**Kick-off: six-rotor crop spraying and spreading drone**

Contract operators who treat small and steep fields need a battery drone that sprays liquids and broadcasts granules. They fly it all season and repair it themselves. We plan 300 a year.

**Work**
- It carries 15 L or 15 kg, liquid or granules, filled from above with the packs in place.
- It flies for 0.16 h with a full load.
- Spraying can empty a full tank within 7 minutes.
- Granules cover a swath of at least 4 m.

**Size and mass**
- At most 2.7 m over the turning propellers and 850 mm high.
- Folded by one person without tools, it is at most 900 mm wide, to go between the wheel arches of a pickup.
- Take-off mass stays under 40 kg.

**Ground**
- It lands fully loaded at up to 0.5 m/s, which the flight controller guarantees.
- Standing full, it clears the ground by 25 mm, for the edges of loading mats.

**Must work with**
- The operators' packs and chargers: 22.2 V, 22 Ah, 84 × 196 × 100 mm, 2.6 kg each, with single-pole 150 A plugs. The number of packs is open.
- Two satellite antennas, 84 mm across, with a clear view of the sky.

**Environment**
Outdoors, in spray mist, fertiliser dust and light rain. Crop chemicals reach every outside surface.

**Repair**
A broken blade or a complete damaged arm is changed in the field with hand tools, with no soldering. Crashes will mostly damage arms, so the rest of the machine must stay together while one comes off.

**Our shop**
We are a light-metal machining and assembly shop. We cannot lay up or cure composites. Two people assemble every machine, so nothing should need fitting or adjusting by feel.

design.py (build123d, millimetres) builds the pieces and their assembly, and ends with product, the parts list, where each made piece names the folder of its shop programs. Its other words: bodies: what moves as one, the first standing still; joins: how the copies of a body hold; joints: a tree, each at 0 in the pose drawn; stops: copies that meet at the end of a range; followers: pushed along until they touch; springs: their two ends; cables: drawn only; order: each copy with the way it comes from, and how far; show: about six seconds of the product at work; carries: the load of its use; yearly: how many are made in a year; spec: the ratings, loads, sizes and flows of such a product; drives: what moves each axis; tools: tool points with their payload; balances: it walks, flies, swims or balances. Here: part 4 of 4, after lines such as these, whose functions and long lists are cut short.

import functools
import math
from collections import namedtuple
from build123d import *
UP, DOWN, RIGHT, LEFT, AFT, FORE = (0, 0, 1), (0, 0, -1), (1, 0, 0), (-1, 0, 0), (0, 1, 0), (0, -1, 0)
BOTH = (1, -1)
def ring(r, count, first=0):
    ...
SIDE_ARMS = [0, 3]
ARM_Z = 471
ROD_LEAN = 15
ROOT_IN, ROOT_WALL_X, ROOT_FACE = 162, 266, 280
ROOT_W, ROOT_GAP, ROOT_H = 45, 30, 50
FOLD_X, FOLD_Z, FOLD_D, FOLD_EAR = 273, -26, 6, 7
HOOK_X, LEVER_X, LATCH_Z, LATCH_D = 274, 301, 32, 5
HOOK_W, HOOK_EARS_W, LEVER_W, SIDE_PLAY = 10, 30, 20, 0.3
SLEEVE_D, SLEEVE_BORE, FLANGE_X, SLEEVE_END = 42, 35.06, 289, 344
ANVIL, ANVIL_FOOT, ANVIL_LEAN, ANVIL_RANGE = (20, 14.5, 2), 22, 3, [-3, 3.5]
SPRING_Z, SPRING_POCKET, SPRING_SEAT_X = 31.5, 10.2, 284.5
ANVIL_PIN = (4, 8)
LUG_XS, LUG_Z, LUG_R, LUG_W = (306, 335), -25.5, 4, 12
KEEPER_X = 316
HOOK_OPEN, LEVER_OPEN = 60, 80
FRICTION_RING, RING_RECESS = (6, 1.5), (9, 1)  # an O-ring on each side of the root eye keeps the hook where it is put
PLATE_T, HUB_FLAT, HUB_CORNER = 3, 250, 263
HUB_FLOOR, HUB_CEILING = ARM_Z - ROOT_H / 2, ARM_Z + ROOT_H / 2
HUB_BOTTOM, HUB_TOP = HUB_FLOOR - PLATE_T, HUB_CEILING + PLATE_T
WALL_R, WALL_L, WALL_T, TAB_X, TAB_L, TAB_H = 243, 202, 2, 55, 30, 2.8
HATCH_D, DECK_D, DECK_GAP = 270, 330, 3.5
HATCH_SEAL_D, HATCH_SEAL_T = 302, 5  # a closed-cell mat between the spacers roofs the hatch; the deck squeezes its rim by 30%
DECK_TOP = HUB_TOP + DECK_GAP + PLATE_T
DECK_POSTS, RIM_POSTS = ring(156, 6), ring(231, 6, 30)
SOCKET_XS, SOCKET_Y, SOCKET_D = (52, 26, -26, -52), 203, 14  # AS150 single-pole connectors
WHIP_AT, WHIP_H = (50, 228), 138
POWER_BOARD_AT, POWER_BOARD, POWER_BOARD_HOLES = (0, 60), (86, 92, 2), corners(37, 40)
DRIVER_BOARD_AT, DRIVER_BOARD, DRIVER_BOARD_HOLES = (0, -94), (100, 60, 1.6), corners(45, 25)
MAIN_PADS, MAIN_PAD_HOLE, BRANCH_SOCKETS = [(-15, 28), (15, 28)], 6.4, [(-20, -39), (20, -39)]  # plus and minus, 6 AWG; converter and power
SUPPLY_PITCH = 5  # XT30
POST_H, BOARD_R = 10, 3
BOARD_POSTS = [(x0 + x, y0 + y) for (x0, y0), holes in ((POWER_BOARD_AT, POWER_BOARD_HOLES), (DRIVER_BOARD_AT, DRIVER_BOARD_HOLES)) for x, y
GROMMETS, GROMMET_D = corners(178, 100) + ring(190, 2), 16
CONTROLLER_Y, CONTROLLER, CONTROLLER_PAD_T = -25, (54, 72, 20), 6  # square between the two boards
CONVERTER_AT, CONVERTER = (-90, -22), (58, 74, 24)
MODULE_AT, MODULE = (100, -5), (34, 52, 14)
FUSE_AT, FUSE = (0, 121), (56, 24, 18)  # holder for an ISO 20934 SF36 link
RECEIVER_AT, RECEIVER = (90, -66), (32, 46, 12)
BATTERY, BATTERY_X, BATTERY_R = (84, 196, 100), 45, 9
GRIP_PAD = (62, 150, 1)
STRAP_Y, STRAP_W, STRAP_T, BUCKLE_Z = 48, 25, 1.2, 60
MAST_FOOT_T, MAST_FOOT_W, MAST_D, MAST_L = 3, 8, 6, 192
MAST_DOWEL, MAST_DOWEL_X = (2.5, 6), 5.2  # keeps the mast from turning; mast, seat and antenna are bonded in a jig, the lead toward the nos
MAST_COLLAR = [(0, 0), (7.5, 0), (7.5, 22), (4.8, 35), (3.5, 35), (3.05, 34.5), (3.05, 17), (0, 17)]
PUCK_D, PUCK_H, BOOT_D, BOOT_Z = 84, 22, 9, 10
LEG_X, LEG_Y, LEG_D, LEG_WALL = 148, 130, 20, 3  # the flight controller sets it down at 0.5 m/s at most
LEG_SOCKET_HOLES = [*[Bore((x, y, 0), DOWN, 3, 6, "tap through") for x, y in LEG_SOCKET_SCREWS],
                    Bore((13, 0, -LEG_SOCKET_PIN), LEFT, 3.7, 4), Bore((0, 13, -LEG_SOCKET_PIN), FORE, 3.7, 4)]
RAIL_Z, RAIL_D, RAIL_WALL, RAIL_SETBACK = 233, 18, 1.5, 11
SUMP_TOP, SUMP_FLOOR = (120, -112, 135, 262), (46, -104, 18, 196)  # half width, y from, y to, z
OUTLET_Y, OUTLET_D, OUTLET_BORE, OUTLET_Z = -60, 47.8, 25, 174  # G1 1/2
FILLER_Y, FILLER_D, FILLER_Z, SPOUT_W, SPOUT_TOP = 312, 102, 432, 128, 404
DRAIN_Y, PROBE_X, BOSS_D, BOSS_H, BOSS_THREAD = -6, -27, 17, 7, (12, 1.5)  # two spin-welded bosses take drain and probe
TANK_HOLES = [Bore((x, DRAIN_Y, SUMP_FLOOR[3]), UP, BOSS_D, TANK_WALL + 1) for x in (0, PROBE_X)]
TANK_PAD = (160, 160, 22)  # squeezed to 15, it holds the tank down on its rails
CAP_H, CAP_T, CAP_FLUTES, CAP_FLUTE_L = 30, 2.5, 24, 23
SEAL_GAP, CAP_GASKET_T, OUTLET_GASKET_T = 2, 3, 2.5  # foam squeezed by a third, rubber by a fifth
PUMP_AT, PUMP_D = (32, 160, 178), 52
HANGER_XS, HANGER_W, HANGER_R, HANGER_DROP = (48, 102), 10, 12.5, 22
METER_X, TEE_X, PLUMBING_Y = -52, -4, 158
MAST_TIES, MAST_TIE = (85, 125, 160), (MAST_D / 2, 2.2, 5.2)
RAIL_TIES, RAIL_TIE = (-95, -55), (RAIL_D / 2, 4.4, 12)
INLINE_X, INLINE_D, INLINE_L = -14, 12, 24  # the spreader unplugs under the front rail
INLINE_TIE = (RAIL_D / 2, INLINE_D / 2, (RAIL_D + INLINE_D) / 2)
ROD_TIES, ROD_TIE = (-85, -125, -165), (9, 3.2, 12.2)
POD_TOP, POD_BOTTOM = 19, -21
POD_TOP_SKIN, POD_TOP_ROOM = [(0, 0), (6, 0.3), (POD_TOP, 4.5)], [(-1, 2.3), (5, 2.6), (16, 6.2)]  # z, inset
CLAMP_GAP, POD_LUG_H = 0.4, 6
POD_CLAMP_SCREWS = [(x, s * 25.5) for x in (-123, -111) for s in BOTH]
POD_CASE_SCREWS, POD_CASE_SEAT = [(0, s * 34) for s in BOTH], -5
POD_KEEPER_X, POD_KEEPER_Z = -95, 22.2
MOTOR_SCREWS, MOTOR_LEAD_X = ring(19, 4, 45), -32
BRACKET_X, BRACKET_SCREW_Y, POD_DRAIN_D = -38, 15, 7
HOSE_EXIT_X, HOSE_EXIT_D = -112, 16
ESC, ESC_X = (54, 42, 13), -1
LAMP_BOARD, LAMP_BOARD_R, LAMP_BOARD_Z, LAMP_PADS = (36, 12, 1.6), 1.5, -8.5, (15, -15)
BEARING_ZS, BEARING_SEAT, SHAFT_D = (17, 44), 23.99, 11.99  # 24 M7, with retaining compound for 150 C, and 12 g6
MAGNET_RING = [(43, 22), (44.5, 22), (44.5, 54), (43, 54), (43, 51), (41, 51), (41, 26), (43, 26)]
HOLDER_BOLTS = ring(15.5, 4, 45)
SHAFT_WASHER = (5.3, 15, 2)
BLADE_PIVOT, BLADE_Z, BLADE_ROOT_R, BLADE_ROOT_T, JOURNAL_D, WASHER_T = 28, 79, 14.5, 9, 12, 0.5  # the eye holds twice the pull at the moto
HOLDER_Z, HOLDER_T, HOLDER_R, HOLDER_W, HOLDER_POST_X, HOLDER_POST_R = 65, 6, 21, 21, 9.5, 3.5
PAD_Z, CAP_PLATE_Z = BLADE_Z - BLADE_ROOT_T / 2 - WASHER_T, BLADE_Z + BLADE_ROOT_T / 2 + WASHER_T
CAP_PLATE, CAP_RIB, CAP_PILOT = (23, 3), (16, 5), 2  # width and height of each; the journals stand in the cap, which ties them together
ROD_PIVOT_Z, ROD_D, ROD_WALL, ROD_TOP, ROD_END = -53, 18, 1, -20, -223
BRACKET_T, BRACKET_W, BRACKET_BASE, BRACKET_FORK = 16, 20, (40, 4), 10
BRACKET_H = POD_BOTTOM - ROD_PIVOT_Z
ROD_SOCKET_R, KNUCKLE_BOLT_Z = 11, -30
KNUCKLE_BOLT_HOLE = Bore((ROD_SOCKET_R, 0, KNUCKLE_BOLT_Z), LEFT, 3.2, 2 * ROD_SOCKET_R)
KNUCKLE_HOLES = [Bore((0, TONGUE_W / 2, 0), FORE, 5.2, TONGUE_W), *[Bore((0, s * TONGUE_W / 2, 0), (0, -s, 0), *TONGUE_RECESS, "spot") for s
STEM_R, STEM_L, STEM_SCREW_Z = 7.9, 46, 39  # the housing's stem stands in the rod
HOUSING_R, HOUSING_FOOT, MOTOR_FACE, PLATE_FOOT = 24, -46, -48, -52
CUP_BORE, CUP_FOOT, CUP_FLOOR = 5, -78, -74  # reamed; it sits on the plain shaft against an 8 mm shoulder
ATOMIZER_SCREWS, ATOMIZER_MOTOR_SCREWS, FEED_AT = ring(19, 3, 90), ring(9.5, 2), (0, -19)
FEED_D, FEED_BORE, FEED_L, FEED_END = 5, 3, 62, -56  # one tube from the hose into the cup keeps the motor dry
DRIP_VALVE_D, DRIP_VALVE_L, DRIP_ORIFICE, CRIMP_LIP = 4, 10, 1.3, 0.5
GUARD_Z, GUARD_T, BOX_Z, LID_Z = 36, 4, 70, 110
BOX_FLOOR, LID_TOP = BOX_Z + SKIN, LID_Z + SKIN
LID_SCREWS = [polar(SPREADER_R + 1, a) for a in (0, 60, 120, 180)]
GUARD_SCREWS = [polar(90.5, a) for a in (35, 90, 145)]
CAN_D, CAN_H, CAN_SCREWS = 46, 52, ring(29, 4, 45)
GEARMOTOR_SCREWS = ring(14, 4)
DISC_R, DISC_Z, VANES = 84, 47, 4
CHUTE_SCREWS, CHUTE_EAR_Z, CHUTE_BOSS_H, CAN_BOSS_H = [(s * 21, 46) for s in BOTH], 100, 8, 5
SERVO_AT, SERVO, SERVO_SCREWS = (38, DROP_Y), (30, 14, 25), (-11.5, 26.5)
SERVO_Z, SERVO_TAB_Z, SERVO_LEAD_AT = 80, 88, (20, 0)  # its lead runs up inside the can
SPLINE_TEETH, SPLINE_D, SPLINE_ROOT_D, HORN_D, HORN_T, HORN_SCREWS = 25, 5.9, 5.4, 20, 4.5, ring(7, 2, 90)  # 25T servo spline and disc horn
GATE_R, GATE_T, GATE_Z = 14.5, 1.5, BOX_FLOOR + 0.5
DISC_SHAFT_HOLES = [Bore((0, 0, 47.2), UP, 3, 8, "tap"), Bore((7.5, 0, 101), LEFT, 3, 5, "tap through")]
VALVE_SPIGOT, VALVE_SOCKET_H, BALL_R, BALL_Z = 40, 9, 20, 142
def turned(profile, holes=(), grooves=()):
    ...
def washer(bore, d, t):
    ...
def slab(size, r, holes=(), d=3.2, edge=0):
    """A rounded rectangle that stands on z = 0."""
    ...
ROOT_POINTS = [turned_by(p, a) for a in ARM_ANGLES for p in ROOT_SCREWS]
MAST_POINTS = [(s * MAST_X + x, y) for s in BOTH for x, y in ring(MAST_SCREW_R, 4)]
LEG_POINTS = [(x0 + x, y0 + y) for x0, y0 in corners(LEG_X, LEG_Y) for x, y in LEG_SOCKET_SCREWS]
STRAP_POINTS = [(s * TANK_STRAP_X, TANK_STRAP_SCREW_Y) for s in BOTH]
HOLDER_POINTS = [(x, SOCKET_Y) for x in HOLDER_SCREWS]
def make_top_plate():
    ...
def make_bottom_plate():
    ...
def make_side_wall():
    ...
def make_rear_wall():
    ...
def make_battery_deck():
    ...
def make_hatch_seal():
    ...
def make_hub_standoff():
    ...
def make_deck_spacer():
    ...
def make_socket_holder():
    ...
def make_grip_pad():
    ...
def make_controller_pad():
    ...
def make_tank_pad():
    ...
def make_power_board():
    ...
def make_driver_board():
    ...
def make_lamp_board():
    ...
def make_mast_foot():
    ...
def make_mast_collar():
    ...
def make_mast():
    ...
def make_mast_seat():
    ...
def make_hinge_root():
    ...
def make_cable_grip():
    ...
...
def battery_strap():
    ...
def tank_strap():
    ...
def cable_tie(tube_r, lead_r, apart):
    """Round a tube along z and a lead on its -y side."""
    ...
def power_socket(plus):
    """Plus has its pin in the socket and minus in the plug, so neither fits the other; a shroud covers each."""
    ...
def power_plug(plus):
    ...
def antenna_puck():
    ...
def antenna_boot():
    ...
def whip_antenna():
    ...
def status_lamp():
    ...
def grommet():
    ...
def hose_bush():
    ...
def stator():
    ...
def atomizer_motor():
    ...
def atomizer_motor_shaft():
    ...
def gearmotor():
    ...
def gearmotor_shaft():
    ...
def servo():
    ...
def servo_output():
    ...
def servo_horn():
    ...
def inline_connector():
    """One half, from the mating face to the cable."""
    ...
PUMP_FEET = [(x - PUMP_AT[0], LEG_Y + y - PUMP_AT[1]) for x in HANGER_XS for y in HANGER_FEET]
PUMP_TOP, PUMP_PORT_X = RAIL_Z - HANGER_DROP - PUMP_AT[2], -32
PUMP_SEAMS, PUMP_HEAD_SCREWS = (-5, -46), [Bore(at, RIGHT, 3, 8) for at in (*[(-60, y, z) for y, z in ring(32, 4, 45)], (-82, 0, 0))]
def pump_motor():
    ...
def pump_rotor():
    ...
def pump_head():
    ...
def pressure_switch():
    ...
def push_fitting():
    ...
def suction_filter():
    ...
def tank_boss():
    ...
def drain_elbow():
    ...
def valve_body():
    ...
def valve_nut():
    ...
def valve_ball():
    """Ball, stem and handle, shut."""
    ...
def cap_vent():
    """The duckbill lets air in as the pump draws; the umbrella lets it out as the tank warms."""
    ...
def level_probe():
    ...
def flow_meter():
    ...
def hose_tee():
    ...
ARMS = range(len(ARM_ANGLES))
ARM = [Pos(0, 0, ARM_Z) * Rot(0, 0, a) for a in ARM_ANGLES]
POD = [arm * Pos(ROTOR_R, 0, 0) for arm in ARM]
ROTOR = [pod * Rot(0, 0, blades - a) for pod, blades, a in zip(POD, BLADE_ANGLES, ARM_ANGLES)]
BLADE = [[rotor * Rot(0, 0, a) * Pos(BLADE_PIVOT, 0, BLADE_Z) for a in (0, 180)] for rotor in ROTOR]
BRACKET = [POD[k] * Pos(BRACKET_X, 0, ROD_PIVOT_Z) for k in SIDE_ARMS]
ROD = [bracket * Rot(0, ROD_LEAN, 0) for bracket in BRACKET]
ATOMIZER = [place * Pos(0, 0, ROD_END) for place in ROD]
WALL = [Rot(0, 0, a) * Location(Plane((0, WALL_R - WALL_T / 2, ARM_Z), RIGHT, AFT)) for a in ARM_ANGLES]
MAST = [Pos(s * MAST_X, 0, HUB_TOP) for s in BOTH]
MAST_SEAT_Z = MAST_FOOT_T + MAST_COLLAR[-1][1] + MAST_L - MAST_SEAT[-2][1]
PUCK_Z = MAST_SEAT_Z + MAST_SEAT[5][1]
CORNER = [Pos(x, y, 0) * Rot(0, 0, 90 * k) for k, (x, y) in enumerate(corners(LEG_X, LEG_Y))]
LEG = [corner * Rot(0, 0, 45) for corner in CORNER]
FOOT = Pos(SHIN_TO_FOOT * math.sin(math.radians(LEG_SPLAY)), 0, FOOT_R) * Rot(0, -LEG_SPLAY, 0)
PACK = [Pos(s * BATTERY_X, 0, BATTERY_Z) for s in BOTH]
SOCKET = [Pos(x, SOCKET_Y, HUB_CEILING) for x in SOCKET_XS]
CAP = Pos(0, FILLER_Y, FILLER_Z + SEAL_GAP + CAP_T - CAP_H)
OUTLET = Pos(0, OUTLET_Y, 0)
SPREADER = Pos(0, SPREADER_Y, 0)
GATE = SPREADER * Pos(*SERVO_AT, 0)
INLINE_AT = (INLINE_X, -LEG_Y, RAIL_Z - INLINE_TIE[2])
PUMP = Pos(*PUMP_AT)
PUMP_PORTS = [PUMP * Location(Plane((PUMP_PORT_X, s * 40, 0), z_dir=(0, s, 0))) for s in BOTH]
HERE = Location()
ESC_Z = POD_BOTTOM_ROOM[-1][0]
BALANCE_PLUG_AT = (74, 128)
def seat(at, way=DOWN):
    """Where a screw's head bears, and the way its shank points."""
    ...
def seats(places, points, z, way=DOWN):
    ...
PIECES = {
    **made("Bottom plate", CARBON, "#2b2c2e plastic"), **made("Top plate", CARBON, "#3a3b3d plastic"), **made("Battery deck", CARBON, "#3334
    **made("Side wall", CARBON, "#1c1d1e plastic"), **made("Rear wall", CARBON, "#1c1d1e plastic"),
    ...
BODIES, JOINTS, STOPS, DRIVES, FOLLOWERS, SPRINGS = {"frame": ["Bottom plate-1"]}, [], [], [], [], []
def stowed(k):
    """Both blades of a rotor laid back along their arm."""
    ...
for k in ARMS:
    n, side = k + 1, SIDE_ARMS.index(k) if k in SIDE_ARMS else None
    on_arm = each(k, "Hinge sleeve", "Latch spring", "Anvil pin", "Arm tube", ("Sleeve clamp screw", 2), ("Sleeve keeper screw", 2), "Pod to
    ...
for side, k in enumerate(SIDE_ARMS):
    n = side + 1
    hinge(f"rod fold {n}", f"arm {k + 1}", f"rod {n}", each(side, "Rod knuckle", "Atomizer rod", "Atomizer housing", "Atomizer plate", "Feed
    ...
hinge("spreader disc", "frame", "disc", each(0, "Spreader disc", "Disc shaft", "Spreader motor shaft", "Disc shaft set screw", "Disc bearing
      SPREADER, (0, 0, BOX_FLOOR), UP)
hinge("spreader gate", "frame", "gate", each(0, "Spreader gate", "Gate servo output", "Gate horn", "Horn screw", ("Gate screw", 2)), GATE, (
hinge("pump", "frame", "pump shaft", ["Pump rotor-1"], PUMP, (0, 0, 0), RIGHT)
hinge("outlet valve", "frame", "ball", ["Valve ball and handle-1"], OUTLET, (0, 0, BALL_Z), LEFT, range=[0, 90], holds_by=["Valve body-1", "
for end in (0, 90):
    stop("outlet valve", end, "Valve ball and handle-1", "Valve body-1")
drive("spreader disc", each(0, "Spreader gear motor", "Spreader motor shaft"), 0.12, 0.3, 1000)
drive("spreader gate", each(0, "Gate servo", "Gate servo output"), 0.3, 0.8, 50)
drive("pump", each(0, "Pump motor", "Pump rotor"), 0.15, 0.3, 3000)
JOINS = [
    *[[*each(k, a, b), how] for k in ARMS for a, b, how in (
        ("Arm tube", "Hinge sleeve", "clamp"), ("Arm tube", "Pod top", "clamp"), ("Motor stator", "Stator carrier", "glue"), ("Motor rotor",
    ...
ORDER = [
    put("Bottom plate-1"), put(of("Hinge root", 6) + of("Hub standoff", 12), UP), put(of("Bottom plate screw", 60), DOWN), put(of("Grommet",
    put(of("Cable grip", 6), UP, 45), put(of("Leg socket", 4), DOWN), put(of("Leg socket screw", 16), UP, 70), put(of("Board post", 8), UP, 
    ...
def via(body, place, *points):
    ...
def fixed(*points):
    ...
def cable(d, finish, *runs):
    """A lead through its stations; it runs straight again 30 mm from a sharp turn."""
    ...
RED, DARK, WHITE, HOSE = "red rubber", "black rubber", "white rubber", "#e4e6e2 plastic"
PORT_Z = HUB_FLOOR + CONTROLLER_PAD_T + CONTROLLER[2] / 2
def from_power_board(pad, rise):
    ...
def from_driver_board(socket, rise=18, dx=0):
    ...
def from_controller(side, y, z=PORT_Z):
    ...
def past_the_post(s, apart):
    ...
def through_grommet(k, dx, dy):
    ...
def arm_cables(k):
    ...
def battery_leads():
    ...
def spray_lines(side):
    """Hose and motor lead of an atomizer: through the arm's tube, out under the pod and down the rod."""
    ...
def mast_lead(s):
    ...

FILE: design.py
def to_spreader(apart):
    """Down the front left leg and along the front rail to the in-line socket."""
    return fixed((-163 - apart, -126, 400), (-162 - apart, -132, 300), (-150, -152 - apart, 236), (-126, -136 - apart, 213),
                 *[(x, 1.4 - LEG_Y - apart, RAIL_Z - RAIL_TIE[2]) for x in (RAIL_TIES[0] - 6, *RAIL_TIES)], (INLINE_X - INLINE_L, *INLINE_AT[1:]))


def to_rear_left(apart):
    return (from_controller(-1, 28 + apart, PORT_Z - 6) + fixed((-70, 24 + apart, 452), (-110, 66 + apart, 462)) + through_grommet(1, apart - 2, 0)
            + fixed((-167 - apart, 118, 395), (-165 - apart, 122, 280), (-164 - apart, 150, 225)))


# Supply rails
#   44.4 V: two 6S packs in series, by AS150 plugs (150 A, 300 A in bursts) and 6 AWG to the power board: 120 A for the rotors in hover at the 40.35 kg reckoned with a full tank, 300 A at the motors' peak.
#     The flight controller sums the speed controllers' currents and holds them to 150 A after 2 s. The 200 A fuse links the two outer sockets, so no neighbouring pair shorts a pack.
#     Unplugging isolates and the radio disarms. The packs have no protection board: the power module senses their voltage, and the flight controller lands when it is low.
#   12 V, 15 A: converter, on a 10 A fuse of its own, by two 14 AWG silicone leads on an XT30 plug to the driver board.
#   5 V, 3 A: power module, on a 3 A fuse of its own, to flight controller, receiver, antennas, status lamp and sensors.
#   5 V, 2 A: regulator on the driver board, to its controller and the gate servo.
# Drives and sensors
#   Rotor motors 1 to 6 (20 A in hover, 50 A peak): an 80 A speed controller in each pod; two 12 AWG leads on an XT60 plug and a signal lead in the tube; three phases; 5 V for the lamp board.
#   Pump (5 A) and spreader motor (1.5 A): a resettable fuse and a MOSFET each on the driver board. Atomizers (3.7 A each) and gate servo: a resettable fuse and a signal each.
#   Flow meter, level probe, antennas, status lamp, receiver: the flight controller's ports.
# A sheathed lead of two or more cores is one cable, without its plug; it passes closed holes with its crimped contacts, and the plug's housing is clipped on after
CABLES = [
    *battery_leads(), *[lead for k in ARMS for lead in arm_cables(k)], *spray_lines(0), *spray_lines(1), *[mast_lead(s) for s in BOTH],
    cable(4, DARK, from_power_board(BRANCH_SOCKETS[0], 16), fixed((-42, 24, 488), (-84, 42, 486), (-104, 40, 468), (-106, CONVERTER_AT[1] + CONVERTER[1] / 2, 458))),
    cable(3, DARK, from_power_board(BRANCH_SOCKETS[1], 16), fixed((42, 24, 488), (84, 42, 486), (106, 44, 464), (106, MODULE_AT[1] + MODULE[1] / 2, 454))),
    *[cable(3.5, colour, from_driver_board("supply", dx=-off), fixed((-50, -72 + off, 488 - off), (-76, -76 + off, 486), (-98 + off, -78 + off, 466), (-102 + off, CONVERTER_AT[1] - CONVERTER[1] / 2, 458)))
      for colour, off in ((RED, SUPPLY_PITCH / 2), (DARK, -SUPPLY_PITCH / 2))],
    cable(3, WHITE, from_driver_board("signals", 20), fixed((4, -58, 488), (4, -46, 478), (4, -46, PORT_Z + CONTROLLER[2] / 2))),
    cable(3, DARK, from_controller(1, 28, PORT_Z - 6), fixed((MODULE_AT[0] - MODULE[0] / 2, 3, 454))),
    cable(2.5, WHITE, from_controller(1, -28, PORT_Z - 6), fixed((RECEIVER_AT[0] - RECEIVER[0] / 2, -53, 453))),
    cable(2, DARK, fixed((RECEIVER_AT[0] + RECEIVER[0] / 2, -56, 452), (124, -40, 452), (122, 60, 451), (66, 122, 449), (60, 185, 451), (*WHIP_AT, 476), (*WHIP_AT, HUB_TOP - 9))),
    cable(3, DARK, from_controller(1, 32, PORT_Z - 6), fixed((48, 20, 450), (48, 100, 450), (42, 160, 450), (40, 190, 453), (36, 228, ARM_Z), (35, 243, ARM_Z), (25, 249, ARM_Z), (15, 249, ARM_Z))),
    cable(5, DARK, from_driver_board("pump"), past_the_post(1, -6), fixed((126, -50, 468), (130, -10, 462), (130, 70, 466)), through_grommet(0, 0, 0),
          fixed((168, 116, 395), (167, 116, 260), (160, 150, 200), (134, 160, PUMP_AT[2]), (PUMP_AT[0] + 88, 160, PUMP_AT[2]))),
    cable(5, DARK, from_driver_board("spreader"), past_the_post(-1, -6), through_grommet(2, 2.8, -1), to_spreader(0)),
    cable(2.5, DARK, from_driver_board("servo", 16), fixed((10, -84, 489)), past_the_post(-1, 5), through_grommet(2, -2, -3), to_spreader(3.8)),
    cable(5, DARK, fixed((INLINE_X + INLINE_L, *INLINE_AT[1:]), (36, *INLINE_AT[1:]), (54, -126, 202), (28, -120, 187)), via("frame", SPREADER, *[(0, 0, LID_TOP + z) for z in (CAN_H + 5, CAN_H - 1, 45)])),
    cable(1.8, DARK, via("frame", SPREADER, *[(x, 0, LID_TOP + z) for x, z in ((0, 47.5), (13, 47.5), (18.6, 42), (19.6, 22))], (*SERVO_LEAD_AT, LID_TOP), (*SERVO_LEAD_AT, LID_Z - 2), (26, 4, 99),
                         (SERVO_AT[0], 12, 98), (SERVO_AT[0], SERVO_AT[1] - SERVO[1] / 2, 98))),  # the servo's cores leave the sheath in the can
    cable(2.5, DARK, to_rear_left(4), fixed((-110, 152, 208), (METER_X - 10, PLUMBING_Y, 208), (METER_X, PLUMBING_Y, RAIL_Z - 13))),
    cable(2.5, DARK, to_rear_left(0), fixed((-128, 146, 208), (-70, 70, 180), (PROBE_X - 8, DRAIN_Y + 16, 164), (PROBE_X, DRAIN_Y, SUMP_FLOOR[3] - 20))),
    cable(12, HOSE, fixed((0, DRAIN_Y + 26, PUMP_AT[2]), (0, PUMP_AT[1] - 98, PUMP_AT[2]))),
    cable(8, HOSE, fixed((0, PUMP_AT[1] + 70, PUMP_AT[2]), (0, PUMP_AT[1] + 80, PUMP_AT[2]), (-45, 268, 188), (-112, 205, 215), (-94, PLUMBING_Y + 1, RAIL_Z - 1), (METER_X - 26, PLUMBING_Y, RAIL_Z))),
]


def spinning(turns, to_stow=False):
    """Neighbouring rotors turn in opposite directions."""
    return {f"rotor {k + 1}": 360 * turns * (-1) ** k + to_stow * stowed(k)[f"rotor {k + 1}"] for k in ARMS}


def every(joint, value, count=len(ARMS)):
    return {joint.format(n + 1): value for n in range(count)}


SHOW = [
    {"light": True, "seconds": 0.2},
    {"move": every("rod fold {}", -ROD_LEAN, 2), "seconds": 0.3},
    {"move": {**spinning(4), "pump": 1440, **every("atomizer {}", -2880, 2)}, "seconds": 1.5, "steady": True},
    {"move": {"outlet valve": 90}, "seconds": 0.3},
    {"move": {**spinning(8, to_stow=True), "spreader disc": -1440, "spreader gate": 90}, "seconds": 1.5, "steady": True},
    {"move": {"spreader gate": 0, **every("blade {}a", 90), **every("blade {}b", -90), **every("rod fold {}", 90 - ROD_LEAN, 2), **every("latch lever {}", LEVER_OPEN)}, "seconds": 0.9},
    {"move": every("latch hook {}", HOOK_OPEN), "seconds": 0.3},
    {"move": every("arm fold {}", 90), "seconds": 1.3},
]


if __name__ == "__main__":
    @functools.cache
    def one(build, *sizes):
        return build(*sizes)

    assembly = Compound(children=[
        Pos(0, 0, HUB_BOTTOM) * make_bottom_plate(),  # Bottom plate-1
        Pos(0, 0, HUB_CEILING) * make_top_plate(),  # Top plate-1
        WALL[0] * make_rear_wall(),  # Rear wall-1
        *[p * one(make_side_wall) for p in WALL[1:]],  # Side wall
        *[Pos(x, y, HUB_FLOOR) * one(make_hub_standoff) for x, y in DECK_POSTS + RIM_POSTS],  # Hub standoff
        *[p * sunk_screw(10) for p in seats([HERE], ROOT_POINTS + RIM_POSTS, HUB_TOP)],  # Top plate screw
        *[p * button_screw(3, 10) for p in seats([HERE], ROOT_POINTS + RIM_POSTS + DECK_POSTS, HUB_BOTTOM, UP)],  # Bottom plate screw
        *[Pos(x, y, HUB_BOTTOM) * one(grommet) for x, y in GROMMETS],  # Grommet
        *[Pos(x, y, HUB_TOP) * one(make_deck_spacer) for x, y in DECK_POSTS],  # Deck spacer
        Pos(0, 0, HUB_TOP + DECK_GAP - HATCH_SEAL_T) * make_hatch_seal(),  # Hatch seal-1
        Pos(0, 0, DECK_TOP - PLATE_T) * make_battery_deck(),  # Battery deck-1
        *[p * sunk_screw(16) for p in seats([HERE], DECK_POSTS, DECK_TOP)],  # Deck screw
        *[p * Pos(0, 0, -GRIP_PAD[2]) * one(make_grip_pad) for p in PACK],  # Grip pad
        *[p * one(battery) for p in PACK],  # Battery
        *[p * Location(Plane((0, s * BATTERY[1] / 2, BATTERY[2] / 2), RIGHT, (0, s, 0))) * one(battery_end_pad) for p in PACK for s in BOTH],  # Pack end pad
        *[p * Pos(0, s * STRAP_Y, 0) * Rot(0, 0, a) * one(battery_strap) for p, a in zip(PACK, (0, 180)) for s in BOTH],  # Battery strap
        *[Pos(s * BALANCE_PLUG_AT[0], BALANCE_PLUG_AT[1], DECK_TOP) * one(slab, (22, 20, 9), 1) for s in BOTH],  # Balance plug
        Pos(0, SOCKET_Y, HUB_CEILING) * make_socket_holder(),  # Socket holder-1
        *[p * sunk_screw(10) for p in seats([HERE], HOLDER_POINTS, HUB_TOP)],  # Socket holder screw
        *[p * one(power_socket, True) for p in SOCKET[::2]],  # Plus socket
        *[p * one(power_socket, False) for p in SOCKET[1::2]],  # Minus socket
        *[p * one(power_plug, True) for p in SOCKET[::2]],  # Plus plug
        *[p * one(power_plug, False) for p in SOCKET[1::2]],  # Minus plug
        *[Pos(x, y, HUB_FLOOR) * one(nut, 3, 5.5, POST_H, None) for x, y in BOARD_POSTS],  # Board post
        *[p * button_screw(3, 8) for p in seats([HERE], BOARD_POSTS, HUB_BOTTOM, UP)],  # Post screw
        Pos(*POWER_BOARD_AT, HUB_FLOOR + POST_H) * make_power_board(),  # Power board-1
        Pos(*DRIVER_BOARD_AT, HUB_FLOOR + POST_H) * make_driver_board(),  # Driver board-1
        *[p * button_screw(3, 6) for posts, size in ((BOARD_POSTS[:4], POWER_BOARD), (BOARD_POSTS[4:], DRIVER_BOARD)) for p in seats([HERE], posts, HUB_FLOOR + POST_H + size[2])],  # Board screw
        Pos(0, CONTROLLER_Y, HUB_FLOOR) * make_controller_pad(),  # Controller pad-1
        Pos(0, CONTROLLER_Y, HUB_FLOOR + CONTROLLER_PAD_T) * slab(CONTROLLER, 4, edge=2),  # Flight controller-1
        Pos(*CONVERTER_AT, HUB_FLOOR) * slab(CONVERTER, 4, edge=2),  # Converter-1
        Pos(*MODULE_AT, HUB_FLOOR) * slab(MODULE, 3, edge=1),  # Power module-1
        Pos(*RECEIVER_AT, HUB_FLOOR) * slab(RECEIVER, 3, edge=1),  # Receiver-1
        Pos(*FUSE_AT, HUB_FLOOR) * slab(FUSE, 4, edge=2),  # Main fuse-1
        WALL[0] * Pos(0, 0, WALL_T) * status_lamp(),  # Status lamp-1
        Pos(*WHIP_AT, HUB_TOP) * whip_antenna(),  # Whip antenna-1
        seat((*WHIP_AT, HUB_CEILING), UP) * nut(6, 10, 3, None),  # Antenna nut-1
        *[p * one(make_mast_foot) for p in MAST],  # Mast foot
        *[p * Pos(0, 0, MAST_FOOT_T) * one(make_mast_collar) for p in MAST],  # Mast collar
        *[p * seat((0, 0, 0), UP) * sunk_screw(10) for p in MAST],  # Collar screw
        *[p * Pos(MAST_DOWEL_X, 0, 0.5) * one(pin, *MAST_DOWEL) for p in MAST],  # Mast dowel
        *[p * Pos(0, 0, MAST_FOOT_T + MAST_COLLAR[-1][1]) * one(make_mast) for p in MAST],  # Mast
        *[p * Pos(0, 0, MAST_SEAT_Z) * one(make_mast_seat) for p in MAST],  # Mast seat
        *[p * Pos(0, 0, PUCK_Z) * one(antenna_puck) for p in MAST],  # GNSS antenna
        *[p * seat((0, -PUCK_D / 2, PUCK_Z + BOOT_Z), AFT) * one(antenna_boot) for p in MAST],  # Antenna boot
        *[p * button_screw(3, 12) for p in seats([HERE], MAST_POINTS, HUB_TOP + MAST_FOOT_T)],  # Mast screw
        *[p * lock_nut(3) for p in seats([HERE], MAST_POINTS[::2], HUB_CEILING, UP)],  # Mast nut
        *[p * one(make_hinge_root) for p in ARM],  # Hinge root
        *[p * Location(Plane.YZ.offset(ROOT_IN)) * one(make_cable_grip) for p in ARM],  # Cable grip
        *[p * one(make_hinge_sleeve) for p in ARM],  # Hinge sleeve
        *[p * seat((FOLD_X, ROOT_W / 2, FOLD_Z), FORE) * one(shoulder_screw, FOLD_D, ROOT_W) for p in ARM],  # Fold pin
        *[p * seat((FOLD_X, -ROOT_W / 2, FOLD_Z), AFT) * lock_nut(5) for p in ARM],  # Fold pin nut
        *[p * Pos(HOOK_X, 0, LATCH_Z) * one(make_latch_hook) for p in ARM],  # Latch hook
        *[p * seat((HOOK_X, s * (HOOK_W - RING_RECESS[1] + SIDE_PLAY / 2) / 2, LATCH_Z), FORE) * one(o_ring, *FRICTION_RING) for p in ARM for s in BOTH],  # Hook friction ring
        *[p * seat((HOOK_X, HOOK_EARS_W / 2, LATCH_Z), FORE) * one(shoulder_screw, LATCH_D, HOOK_EARS_W) for p in ARM],  # Hook pin
        *[p * seat((HOOK_X, -HOOK_EARS_W / 2, LATCH_Z), AFT) * lock_nut(4) for p in ARM],  # Hook pin nut
        *[p * Pos(LEVER_X, 0, LATCH_Z) * one(make_latch_lever) for p in ARM],  # Latch lever
        *[p * seat((LEVER_X, LEVER_W / 2, LATCH_Z), FORE) * one(shoulder_screw, LATCH_D, LEVER_W) for p in ARM],  # Lever pin
        *[p * seat((LEVER_X, -LEVER_W / 2, LATCH_Z), AFT) * lock_nut(4) for p in ARM],  # Lever pin nut
        *[p * seat((SPRING_SEAT_X, 0, SPRING_Z), LEFT) * one(disc_springs) for p in ARM],  # Latch spring
        *[p * Pos(FLANGE_X, 0, ANVIL_FOOT) * Rot(0, ANVIL_LEAN, 0) * Location(Plane.YZ) * one(make_latch_anvil) for p in ARM],  # Latch anvil
        *[p * seat((SPRING_SEAT_X + ANVIL_PIN[1], 0, SPRING_Z), LEFT) * one(shoulder_screw, *ANVIL_PIN) for p in ARM],  # Anvil pin
        *[p * one(make_arm_tube) for p in ARM],  # Arm tube
        *[p * seat((x, LUG_W / 2, LUG_Z), FORE) * cap_screw(3, 12) for p in ARM for x in LUG_XS],  # Sleeve clamp screw
        *[p * seat((KEEPER_X, s * (SLEEVE_D / 2 - 0.3), 0), (0, -s, 0)) * button_screw(3, 6) for p in ARM for s in BOTH],  # Sleeve keeper screw
        *[p * one(make_pod_top) for p in POD],  # Pod top
        *[p * one(make_pod_bottom) for p in POD],  # Pod bottom
        *[p * cap_screw(3, 12) for p in seats(POD, POD_CLAMP_SCREWS, POD_LUG_H)],  # Pod clamp screw
        *[p * cap_screw(3, 10) for p in seats(POD, POD_CASE_SCREWS, POD_CASE_SEAT, UP)],  # Pod case screw
        *[p * seat((POD_KEEPER_X, 0, POD_KEEPER_Z)) * button_screw(3, 8) for p in POD],  # Pod keeper screw
        *[p * Pos(ESC_X, 0, ESC_Z) * one(slab, ESC, 3) for p in POD],  # Speed controller
        *[p * Location(Plane((ESC_X + ESC[0] / 2, 0, LAMP_BOARD_Z), AFT, RIGHT)) * one(make_lamp_board) for p in POD],  # Lamp board
        *[p * one(make_lamp_lens) for p in POD],  # Lamp lens
        *[p * one(make_stator_carrier) for p in POD],  # Stator carrier
        *[p * cap_screw(4, 10) for p in seats(POD, MOTOR_SCREWS, POD_TOP_ROOM[-1][0], UP)],  # Carrier screw with thread lock
        *[p * one(stator) for p in POD],  # Motor stator
        *[p * Pos(0, 0, z) * one(washer, 16.4, 24, 6) for p in POD for z in BEARING_ZS],  # Rotor bearing outer ring
        *[p * Pos(0, 0, z) * one(washer, 12, 15.8, 6) for p in POD for z in BEARING_ZS],  # Rotor bearing inner ring
        *[p * Pos(0, 0, BEARING_ZS[0] + 6) * one(make_bearing_spacer) for p in POD],  # Bearing spacer
        *[p * Pos(0, 0, BEARING_ZS[0]) * one(bore_circlip) for p in POD],  # Bearing circlip
        *[p * Pos(0, 0, BEARING_ZS[0] + 6) * one(make_shaft_spacer) for p in ROTOR],  # Shaft spacer
        *[p * one(turned, tuple(MAGNET_RING)) for p in ROTOR],  # Motor rotor
        *[p * one(make_motor_bell) for p in ROTOR],  # Motor bell
        *[p * one(make_rotor_shaft) for p in ROTOR],  # Rotor shaft
        *[p * Pos(0, 0, BEARING_ZS[0] - SHAFT_WASHER[2]) * one(washer, *SHAFT_WASHER) for p in ROTOR],  # Shaft washer
        *[p * seat((0, 0, BEARING_ZS[0] - SHAFT_WASHER[2]), UP) * button_screw(5, 10) for p in ROTOR],  # Shaft screw with thread lock
        *[p * one(make_blade_holder) for p in ROTOR],  # Blade holder
        *[p * button_screw(4, 12) for p in seats(ROTOR, HOLDER_BOLTS, HOLDER_Z + HOLDER_T)],  # Holder screw
        *[p * one(make_propeller_blade_ccw) for pair in BLADE[::2] for p in pair],  # Propeller blade CCW
        *[p * one(make_propeller_blade_cw) for pair in BLADE[1::2] for p in pair],  # Propeller blade CW
        *[p * Pos(0, 0, z) * one(washer, JOURNAL_D + 0.2, 20, WASHER_T) for pair in BLADE for p in pair for z in (PAD_Z - BLADE_Z, BLADE_ROOT_T / 2)],  # Friction washer
        *[p * Pos(0, 0, CAP_PLATE_Z) * one(make_holder_cap) for p in ROTOR],  # Holder cap
        *[p * button_screw(5, 12) for p in seats(ROTOR, ring(BLADE_PIVOT, 2), CAP_PLATE_Z + CAP_RIB[1])],  # Blade bolt
        *[p * button_screw(3, 10) for p in seats(ROTOR, ring(HOLDER_POST_X, 2), CAP_PLATE_Z + CAP_RIB[1])],  # Holder cap screw
        *[p * Pos(0, 0, HUB_BOTTOM) * one(make_leg_socket) for p in CORNER],  # Leg socket
        *[p * button_screw(3, 8) for p in seats([HERE], LEG_POINTS, HUB_FLOOR)],  # Leg socket screw
        *[p * one(make_leg) for p in LEG],  # Leg
        *[p * FOOT * one(make_foot) for p in LEG],  # Foot
        *[p * Pos(0, 0, HUB_BOTTOM) * seat(h.at, h.way) * tapping_screw(3.5, 9.5) for p in CORNER for h in LEG_SOCKET_HOLES[4:]],  # Leg screw
        *[p * Pos(0, 0, RAIL_Z) * one(make_corner_clamp) for p in CORNER],  # Corner clamp
        *[p * Pos(0, 0, RAIL_Z) * seat(h.at, h.way) * tapping_screw(3.5, 9.5) for p in CORNER for h in CLAMP_HOLES],  # Cradle screw
        *[Rot(0, 0, a) * Pos(0, LEG_Y, RAIL_Z) * one(make_cross_rail) for a in (0, 180)],  # Cross rail
        *[Rot(0, 0, a) * Pos(0, LEG_X, RAIL_Z) * one(make_side_rail) for a in (-90, 90)],  # Side rail
        HERE * make_tank(),  # Tank-1
        Pos(0, FILLER_Y, 0) * make_filler_collar(),  # Filler collar-1
        OUTLET * make_outlet_collar(),  # Outlet collar-1
        Pos(0, 0, HUB_BOTTOM - TANK_PAD[2]) * make_tank_pad(),  # Tank pad-1
        CAP * make_tank_cap(),  # Tank cap-1
        CAP * Pos(0, 0, CAP_H) * cap_vent(),  # Cap vent valve-1
        Pos(0, FILLER_Y, FILLER_Z + SEAL_GAP - CAP_GASKET_T) * make_cap_gasket(),  # Cap gasket-1
        *[Pos(x, 0, 0) * one(tank_strap) for x, _ in STRAP_POINTS],  # Tank strap
        *[p * one(washer, 3.2, 12, 0.8) for p in seats([HERE], STRAP_POINTS, HUB_BOTTOM - STRAP_T, UP)],  # Strap washer
        *[p * button_screw(3, 10) for p in seats([HERE], STRAP_POINTS, HUB_BOTTOM - STRAP_T - 0.8, UP)],  # Strap screw
        *[p * lock_nut(3) for p in seats([HERE], STRAP_POINTS, HUB_FLOOR)],  # Strap nut
        *[Pos(*hole.at) * one(tank_boss) for hole in TANK_HOLES],  # Tank boss
        Pos(PROBE_X, DRAIN_Y, SUMP_FLOOR[3]) * level_probe(),  # Level sensor-1
        Pos(0, DRAIN_Y, SUMP_FLOOR[3]) * drain_elbow(),  # Drain elbow-1
        *[Pos(x, LEG_Y, RAIL_Z) * one(make_pump_hanger) for x in HANGER_XS],  # Pump hanger
        *[seat((x, LEG_Y + RAIL_D / 2 + 6, RAIL_Z), FORE) * one(set_screw, 4, 6) for x in HANGER_XS],  # Hanger set screw
        PUMP * pump_motor(),  # Pump motor-1
        PUMP * pump_rotor(),  # Pump rotor-1
        PUMP * pump_head(),  # Pump head-1
        PUMP * pressure_switch(),  # Pump pressure switch-1
        *[PUMP * seat(h.at, h.way) * tapping_screw(3, 7) for h in PUMP_HEAD_SCREWS],  # Pump head screw
        *[p * cap_screw(4, 10) for p in seats([PUMP], PUMP_FEET, PUMP_TOP - 4, UP)],  # Pump screw
        PUMP_PORTS[0] * push_fitting(),  # Push fitting-1
        PUMP_PORTS[0] * Pos(0, 0, 26) * washer(8, 17, 4),  # Fitting collet-1
        PUMP_PORTS[1] * suction_filter(),  # Suction filter-1
        Pos(METER_X, PLUMBING_Y, RAIL_Z) * flow_meter(),  # Flow meter-1
        Pos(TEE_X, PLUMBING_Y, RAIL_Z) * hose_tee(),  # Hose tee-1
        *[POD[k] * Pos(HOSE_EXIT_X, 0, POD_BOTTOM) * one(hose_bush) for k in SIDE_ARMS],  # Hose grommet
        *[p * one(make_rod_bracket) for p in BRACKET],  # Rod bracket
        *[p * cap_screw(3, 10) for p in seats(BRACKET, ring(BRACKET_SCREW_Y, 2, 90), BRACKET_H - BRACKET_BASE[1], UP)],  # Bracket screw
        *[p * seat((0, -BRACKET_FORK / 2, 0), AFT) * cap_screw(5, 25) for p in BRACKET],  # Rod bolt
        *[p * seat((0, BRACKET_W / 2, 0), FORE) * lock_nut(5) for p in BRACKET],  # Rod nut
        *[p * seat(h.at, h.way) * Pos(0, 0, -h.depth) * one(washer, 5.3, 10, 1) for p in ROD for h in KNUCKLE_HOLES[1:3]],  # Rod friction washer
        *[p * one(make_rod_knuckle) for p in ROD],  # Rod knuckle
        *[p * one(make_atomizer_rod) for p in ROD],  # Atomizer rod
        *[p * seat(KNUCKLE_BOLT_HOLE.at, LEFT) * cap_screw(3, 30) for p in ROD],  # Knuckle bolt
        *[p * seat((-ROD_SOCKET_R, 0, KNUCKLE_BOLT_Z), RIGHT) * lock_nut(3) for p in ROD],  # Knuckle nut
        *[p * seat((ROD_D / 2, 0, STEM_SCREW_Z), LEFT) * tapping_screw(2.9, 6.5) for p in ATOMIZER],  # Stem screw
        *[p * one(make_atomizer_housing) for p in ATOMIZER],  # Atomizer housing
        *[p * one(make_atomizer_plate) for p in ATOMIZER],  # Atomizer plate
        *[p * Pos(*FEED_AT, FEED_END) * one(make_feed_tube) for p in ATOMIZER],  # Feed tube
        *[p * Pos(*FEED_AT, FEED_END + CRIMP_LIP) * one(washer, DRIP_ORIFICE, DRIP_VALVE_D, DRIP_VALVE_L) for p in ATOMIZER],  # Anti-drip valve
        *[p * one(atomizer_motor) for p in ATOMIZER],  # Atomizer motor
        *[p * one(atomizer_motor_shaft) for p in ATOMIZER],  # Atomizer motor shaft
        *[p * sunk_screw(16) for p in seats(ATOMIZER, ATOMIZER_SCREWS, PLATE_FOOT, UP)],  # Atomizer screw
        *[p * sunk_screw(8) for p in seats(ATOMIZER, ATOMIZER_MOTOR_SCREWS, PLATE_FOOT, UP)],  # Atomizer motor screw
        ATOMIZER[0] * one(make_atomizer_cup),  # Purple atomizer cup-1
        ATOMIZER[1] * one(make_atomizer_cup),  # Red atomizer cup-1
        *[p * seat((0, 0, CUP_FOOT), UP) * one(dome_nut) for p in ATOMIZER],  # Cup nut
        *[p * Pos(0, 0, z) * one(cable_tie, *ROD_TIE) for p in ROD for z in ROD_TIES],  # Rod cable tie

        *[p * Pos(0, 0, z) * one(cable_tie, *MAST_TIE) for p in MAST for z in MAST_TIES],  # Mast cable tie
        *[Location(Plane((x, -LEG_Y, RAIL_Z), FORE, LEFT)) * one(cable_tie, *RAIL_TIE) for x in RAIL_TIES],  # Rail cable tie
        seat(INLINE_AT, RIGHT) * one(inline_connector),  # Spreader socket-1
        seat(INLINE_AT, LEFT) * one(inline_connector),  # Spreader plug-1
        Location(Plane((INLINE_X - 8, -LEG_Y, RAIL_Z), FORE, LEFT)) * cable_tie(*INLINE_TIE),  # Socket cable tie-1
        SPREADER * make_spreader_body(),  # Spreader body-1
        SPREADER * make_spreader_lid(),  # Spreader lid-1
        SPREADER * make_spreader_guard(),  # Spreader guard-1
        SPREADER * Pos(0, 0, LID_TOP) * make_spreader_can(),  # Spreader can-1
        SPREADER * make_spreader_chute(),  # Spreader chute-1
        *[p * tapping_screw(2.9, 9.5) for p in seats([SPREADER], CHUTE_SCREWS, CHUTE_EAR_Z, UP)],  # Chute screw
        OUTLET * valve_body(),  # Valve body-1
        OUTLET * Pos(0, 0, BALL_Z) * valve_ball(),  # Valve ball and handle-1
        OUTLET * valve_nut(),  # Valve nut-1
        OUTLET * Pos(0, 0, OUTLET_Z - SEAL_GAP) * make_outlet_gasket(),  # Outlet gasket-1
        *[p * tapping_screw(2.9, 9.5) for p in seats([SPREADER], LID_SCREWS, LID_TOP)],  # Lid screw
        *[p * tapping_screw(2.9, 9.5) for p in seats([SPREADER], CAN_SCREWS, LID_TOP + 2)],  # Can screw
        *[p * tapping_screw(2.9, 9.5) for p in seats([SPREADER], GUARD_SCREWS, BOX_FLOOR)],  # Guard screw
        SPREADER * gearmotor(),  # Spreader gear motor-1
        SPREADER * gearmotor_shaft(),  # Spreader motor shaft-1
        *[p * button_screw(3, 6) for p in seats([SPREADER], GEARMOTOR_SCREWS, LID_Z, UP)],  # Gear motor screw
        SPREADER * make_disc_shaft(),  # Disc shaft-1
        SPREADER * seat(DISC_SHAFT_HOLES[1].at, LEFT) * set_screw(3, 5),  # Disc shaft set screw-1
        SPREADER * Pos(0, 0, BOX_FLOOR) * washer(11, 16, 5),  # Disc bearing outer ring-1
        SPREADER * Pos(0, 0, BOX_FLOOR) * washer(8, 10.6, 5),  # Disc bearing inner ring-1
        SPREADER * make_spreader_disc(),  # Spreader disc-1
        SPREADER * Pos(0, 0, DISC_Z - 0.8) * washer(3.2, 12, 0.8),  # Disc washer-1
        SPREADER * seat((0, 0, DISC_Z - 0.8), UP) * button_screw(3, 8),  # Disc screw-1
        GATE * servo(),  # Gate servo-1
        GATE * servo_output(),  # Gate servo output-1
        *[p * tapping_screw(2.2, 6.5) for p in seats([GATE], [(x, 0) for x in SERVO_SCREWS], SERVO_TAB_Z, UP)],  # Servo screw
        GATE * Pos(0, 0, GATE_Z) * make_spreader_gate(),  # Spreader gate-1
        GATE * servo_horn(),  # Gate horn-1
        GATE * seat((0, 0, GATE_Z), UP) * button_screw(3, 8),  # Horn screw-1
        *[p * button_screw(3, 6) for p in seats([GATE], HORN_SCREWS, GATE_Z, UP)],  # Gate screw
    ])

product = {
    "name": "Agricultural sprayer hexacopter drone",
    "yearly": 300,
    "pieces": PIECES,
    "bodies": BODIES,
    "joins": JOINS,
    "joints": JOINTS,
    "stops": STOPS,
    "followers": FOLLOWERS,
    "springs": SPRINGS,
    "drives": DRIVES,
    "tools": [{"on": "Tank-1", "at": [0, 0, 330], "payload_kg": 15}],
    "balances": True,
    "carries": [{"on": ["Tank-1"], "newtons": 150}],
    "cables": CABLES,
    "order": ORDER,
    "show": SHOW,
    "spec": {"grams": 22350,
             "volts": 44.4, "watts": 5000, "run_hours": 0.16, "use": "outdoor",
             "flows": [{"of": "water", "bar": 0.05, "in": [0, FILLER_Y, SPOUT_TOP], "out": [0, DRAIN_Y + 22, PUMP_AT[2]], "bore": 6},
                       {"of": "water", "bar": 0.05, "in": [0, OUTLET_Y, OUTLET_Z], "out": [0, OUTLET_Y, LID_TOP], "open": {"outlet valve": 90}, "shut": {"outlet valve": 0}, "bore": 20}],
             "loads": [{"in": "Tank-1", "bar": 0.05}]},  # vented through its cap: the liquid's head at 2 g
}
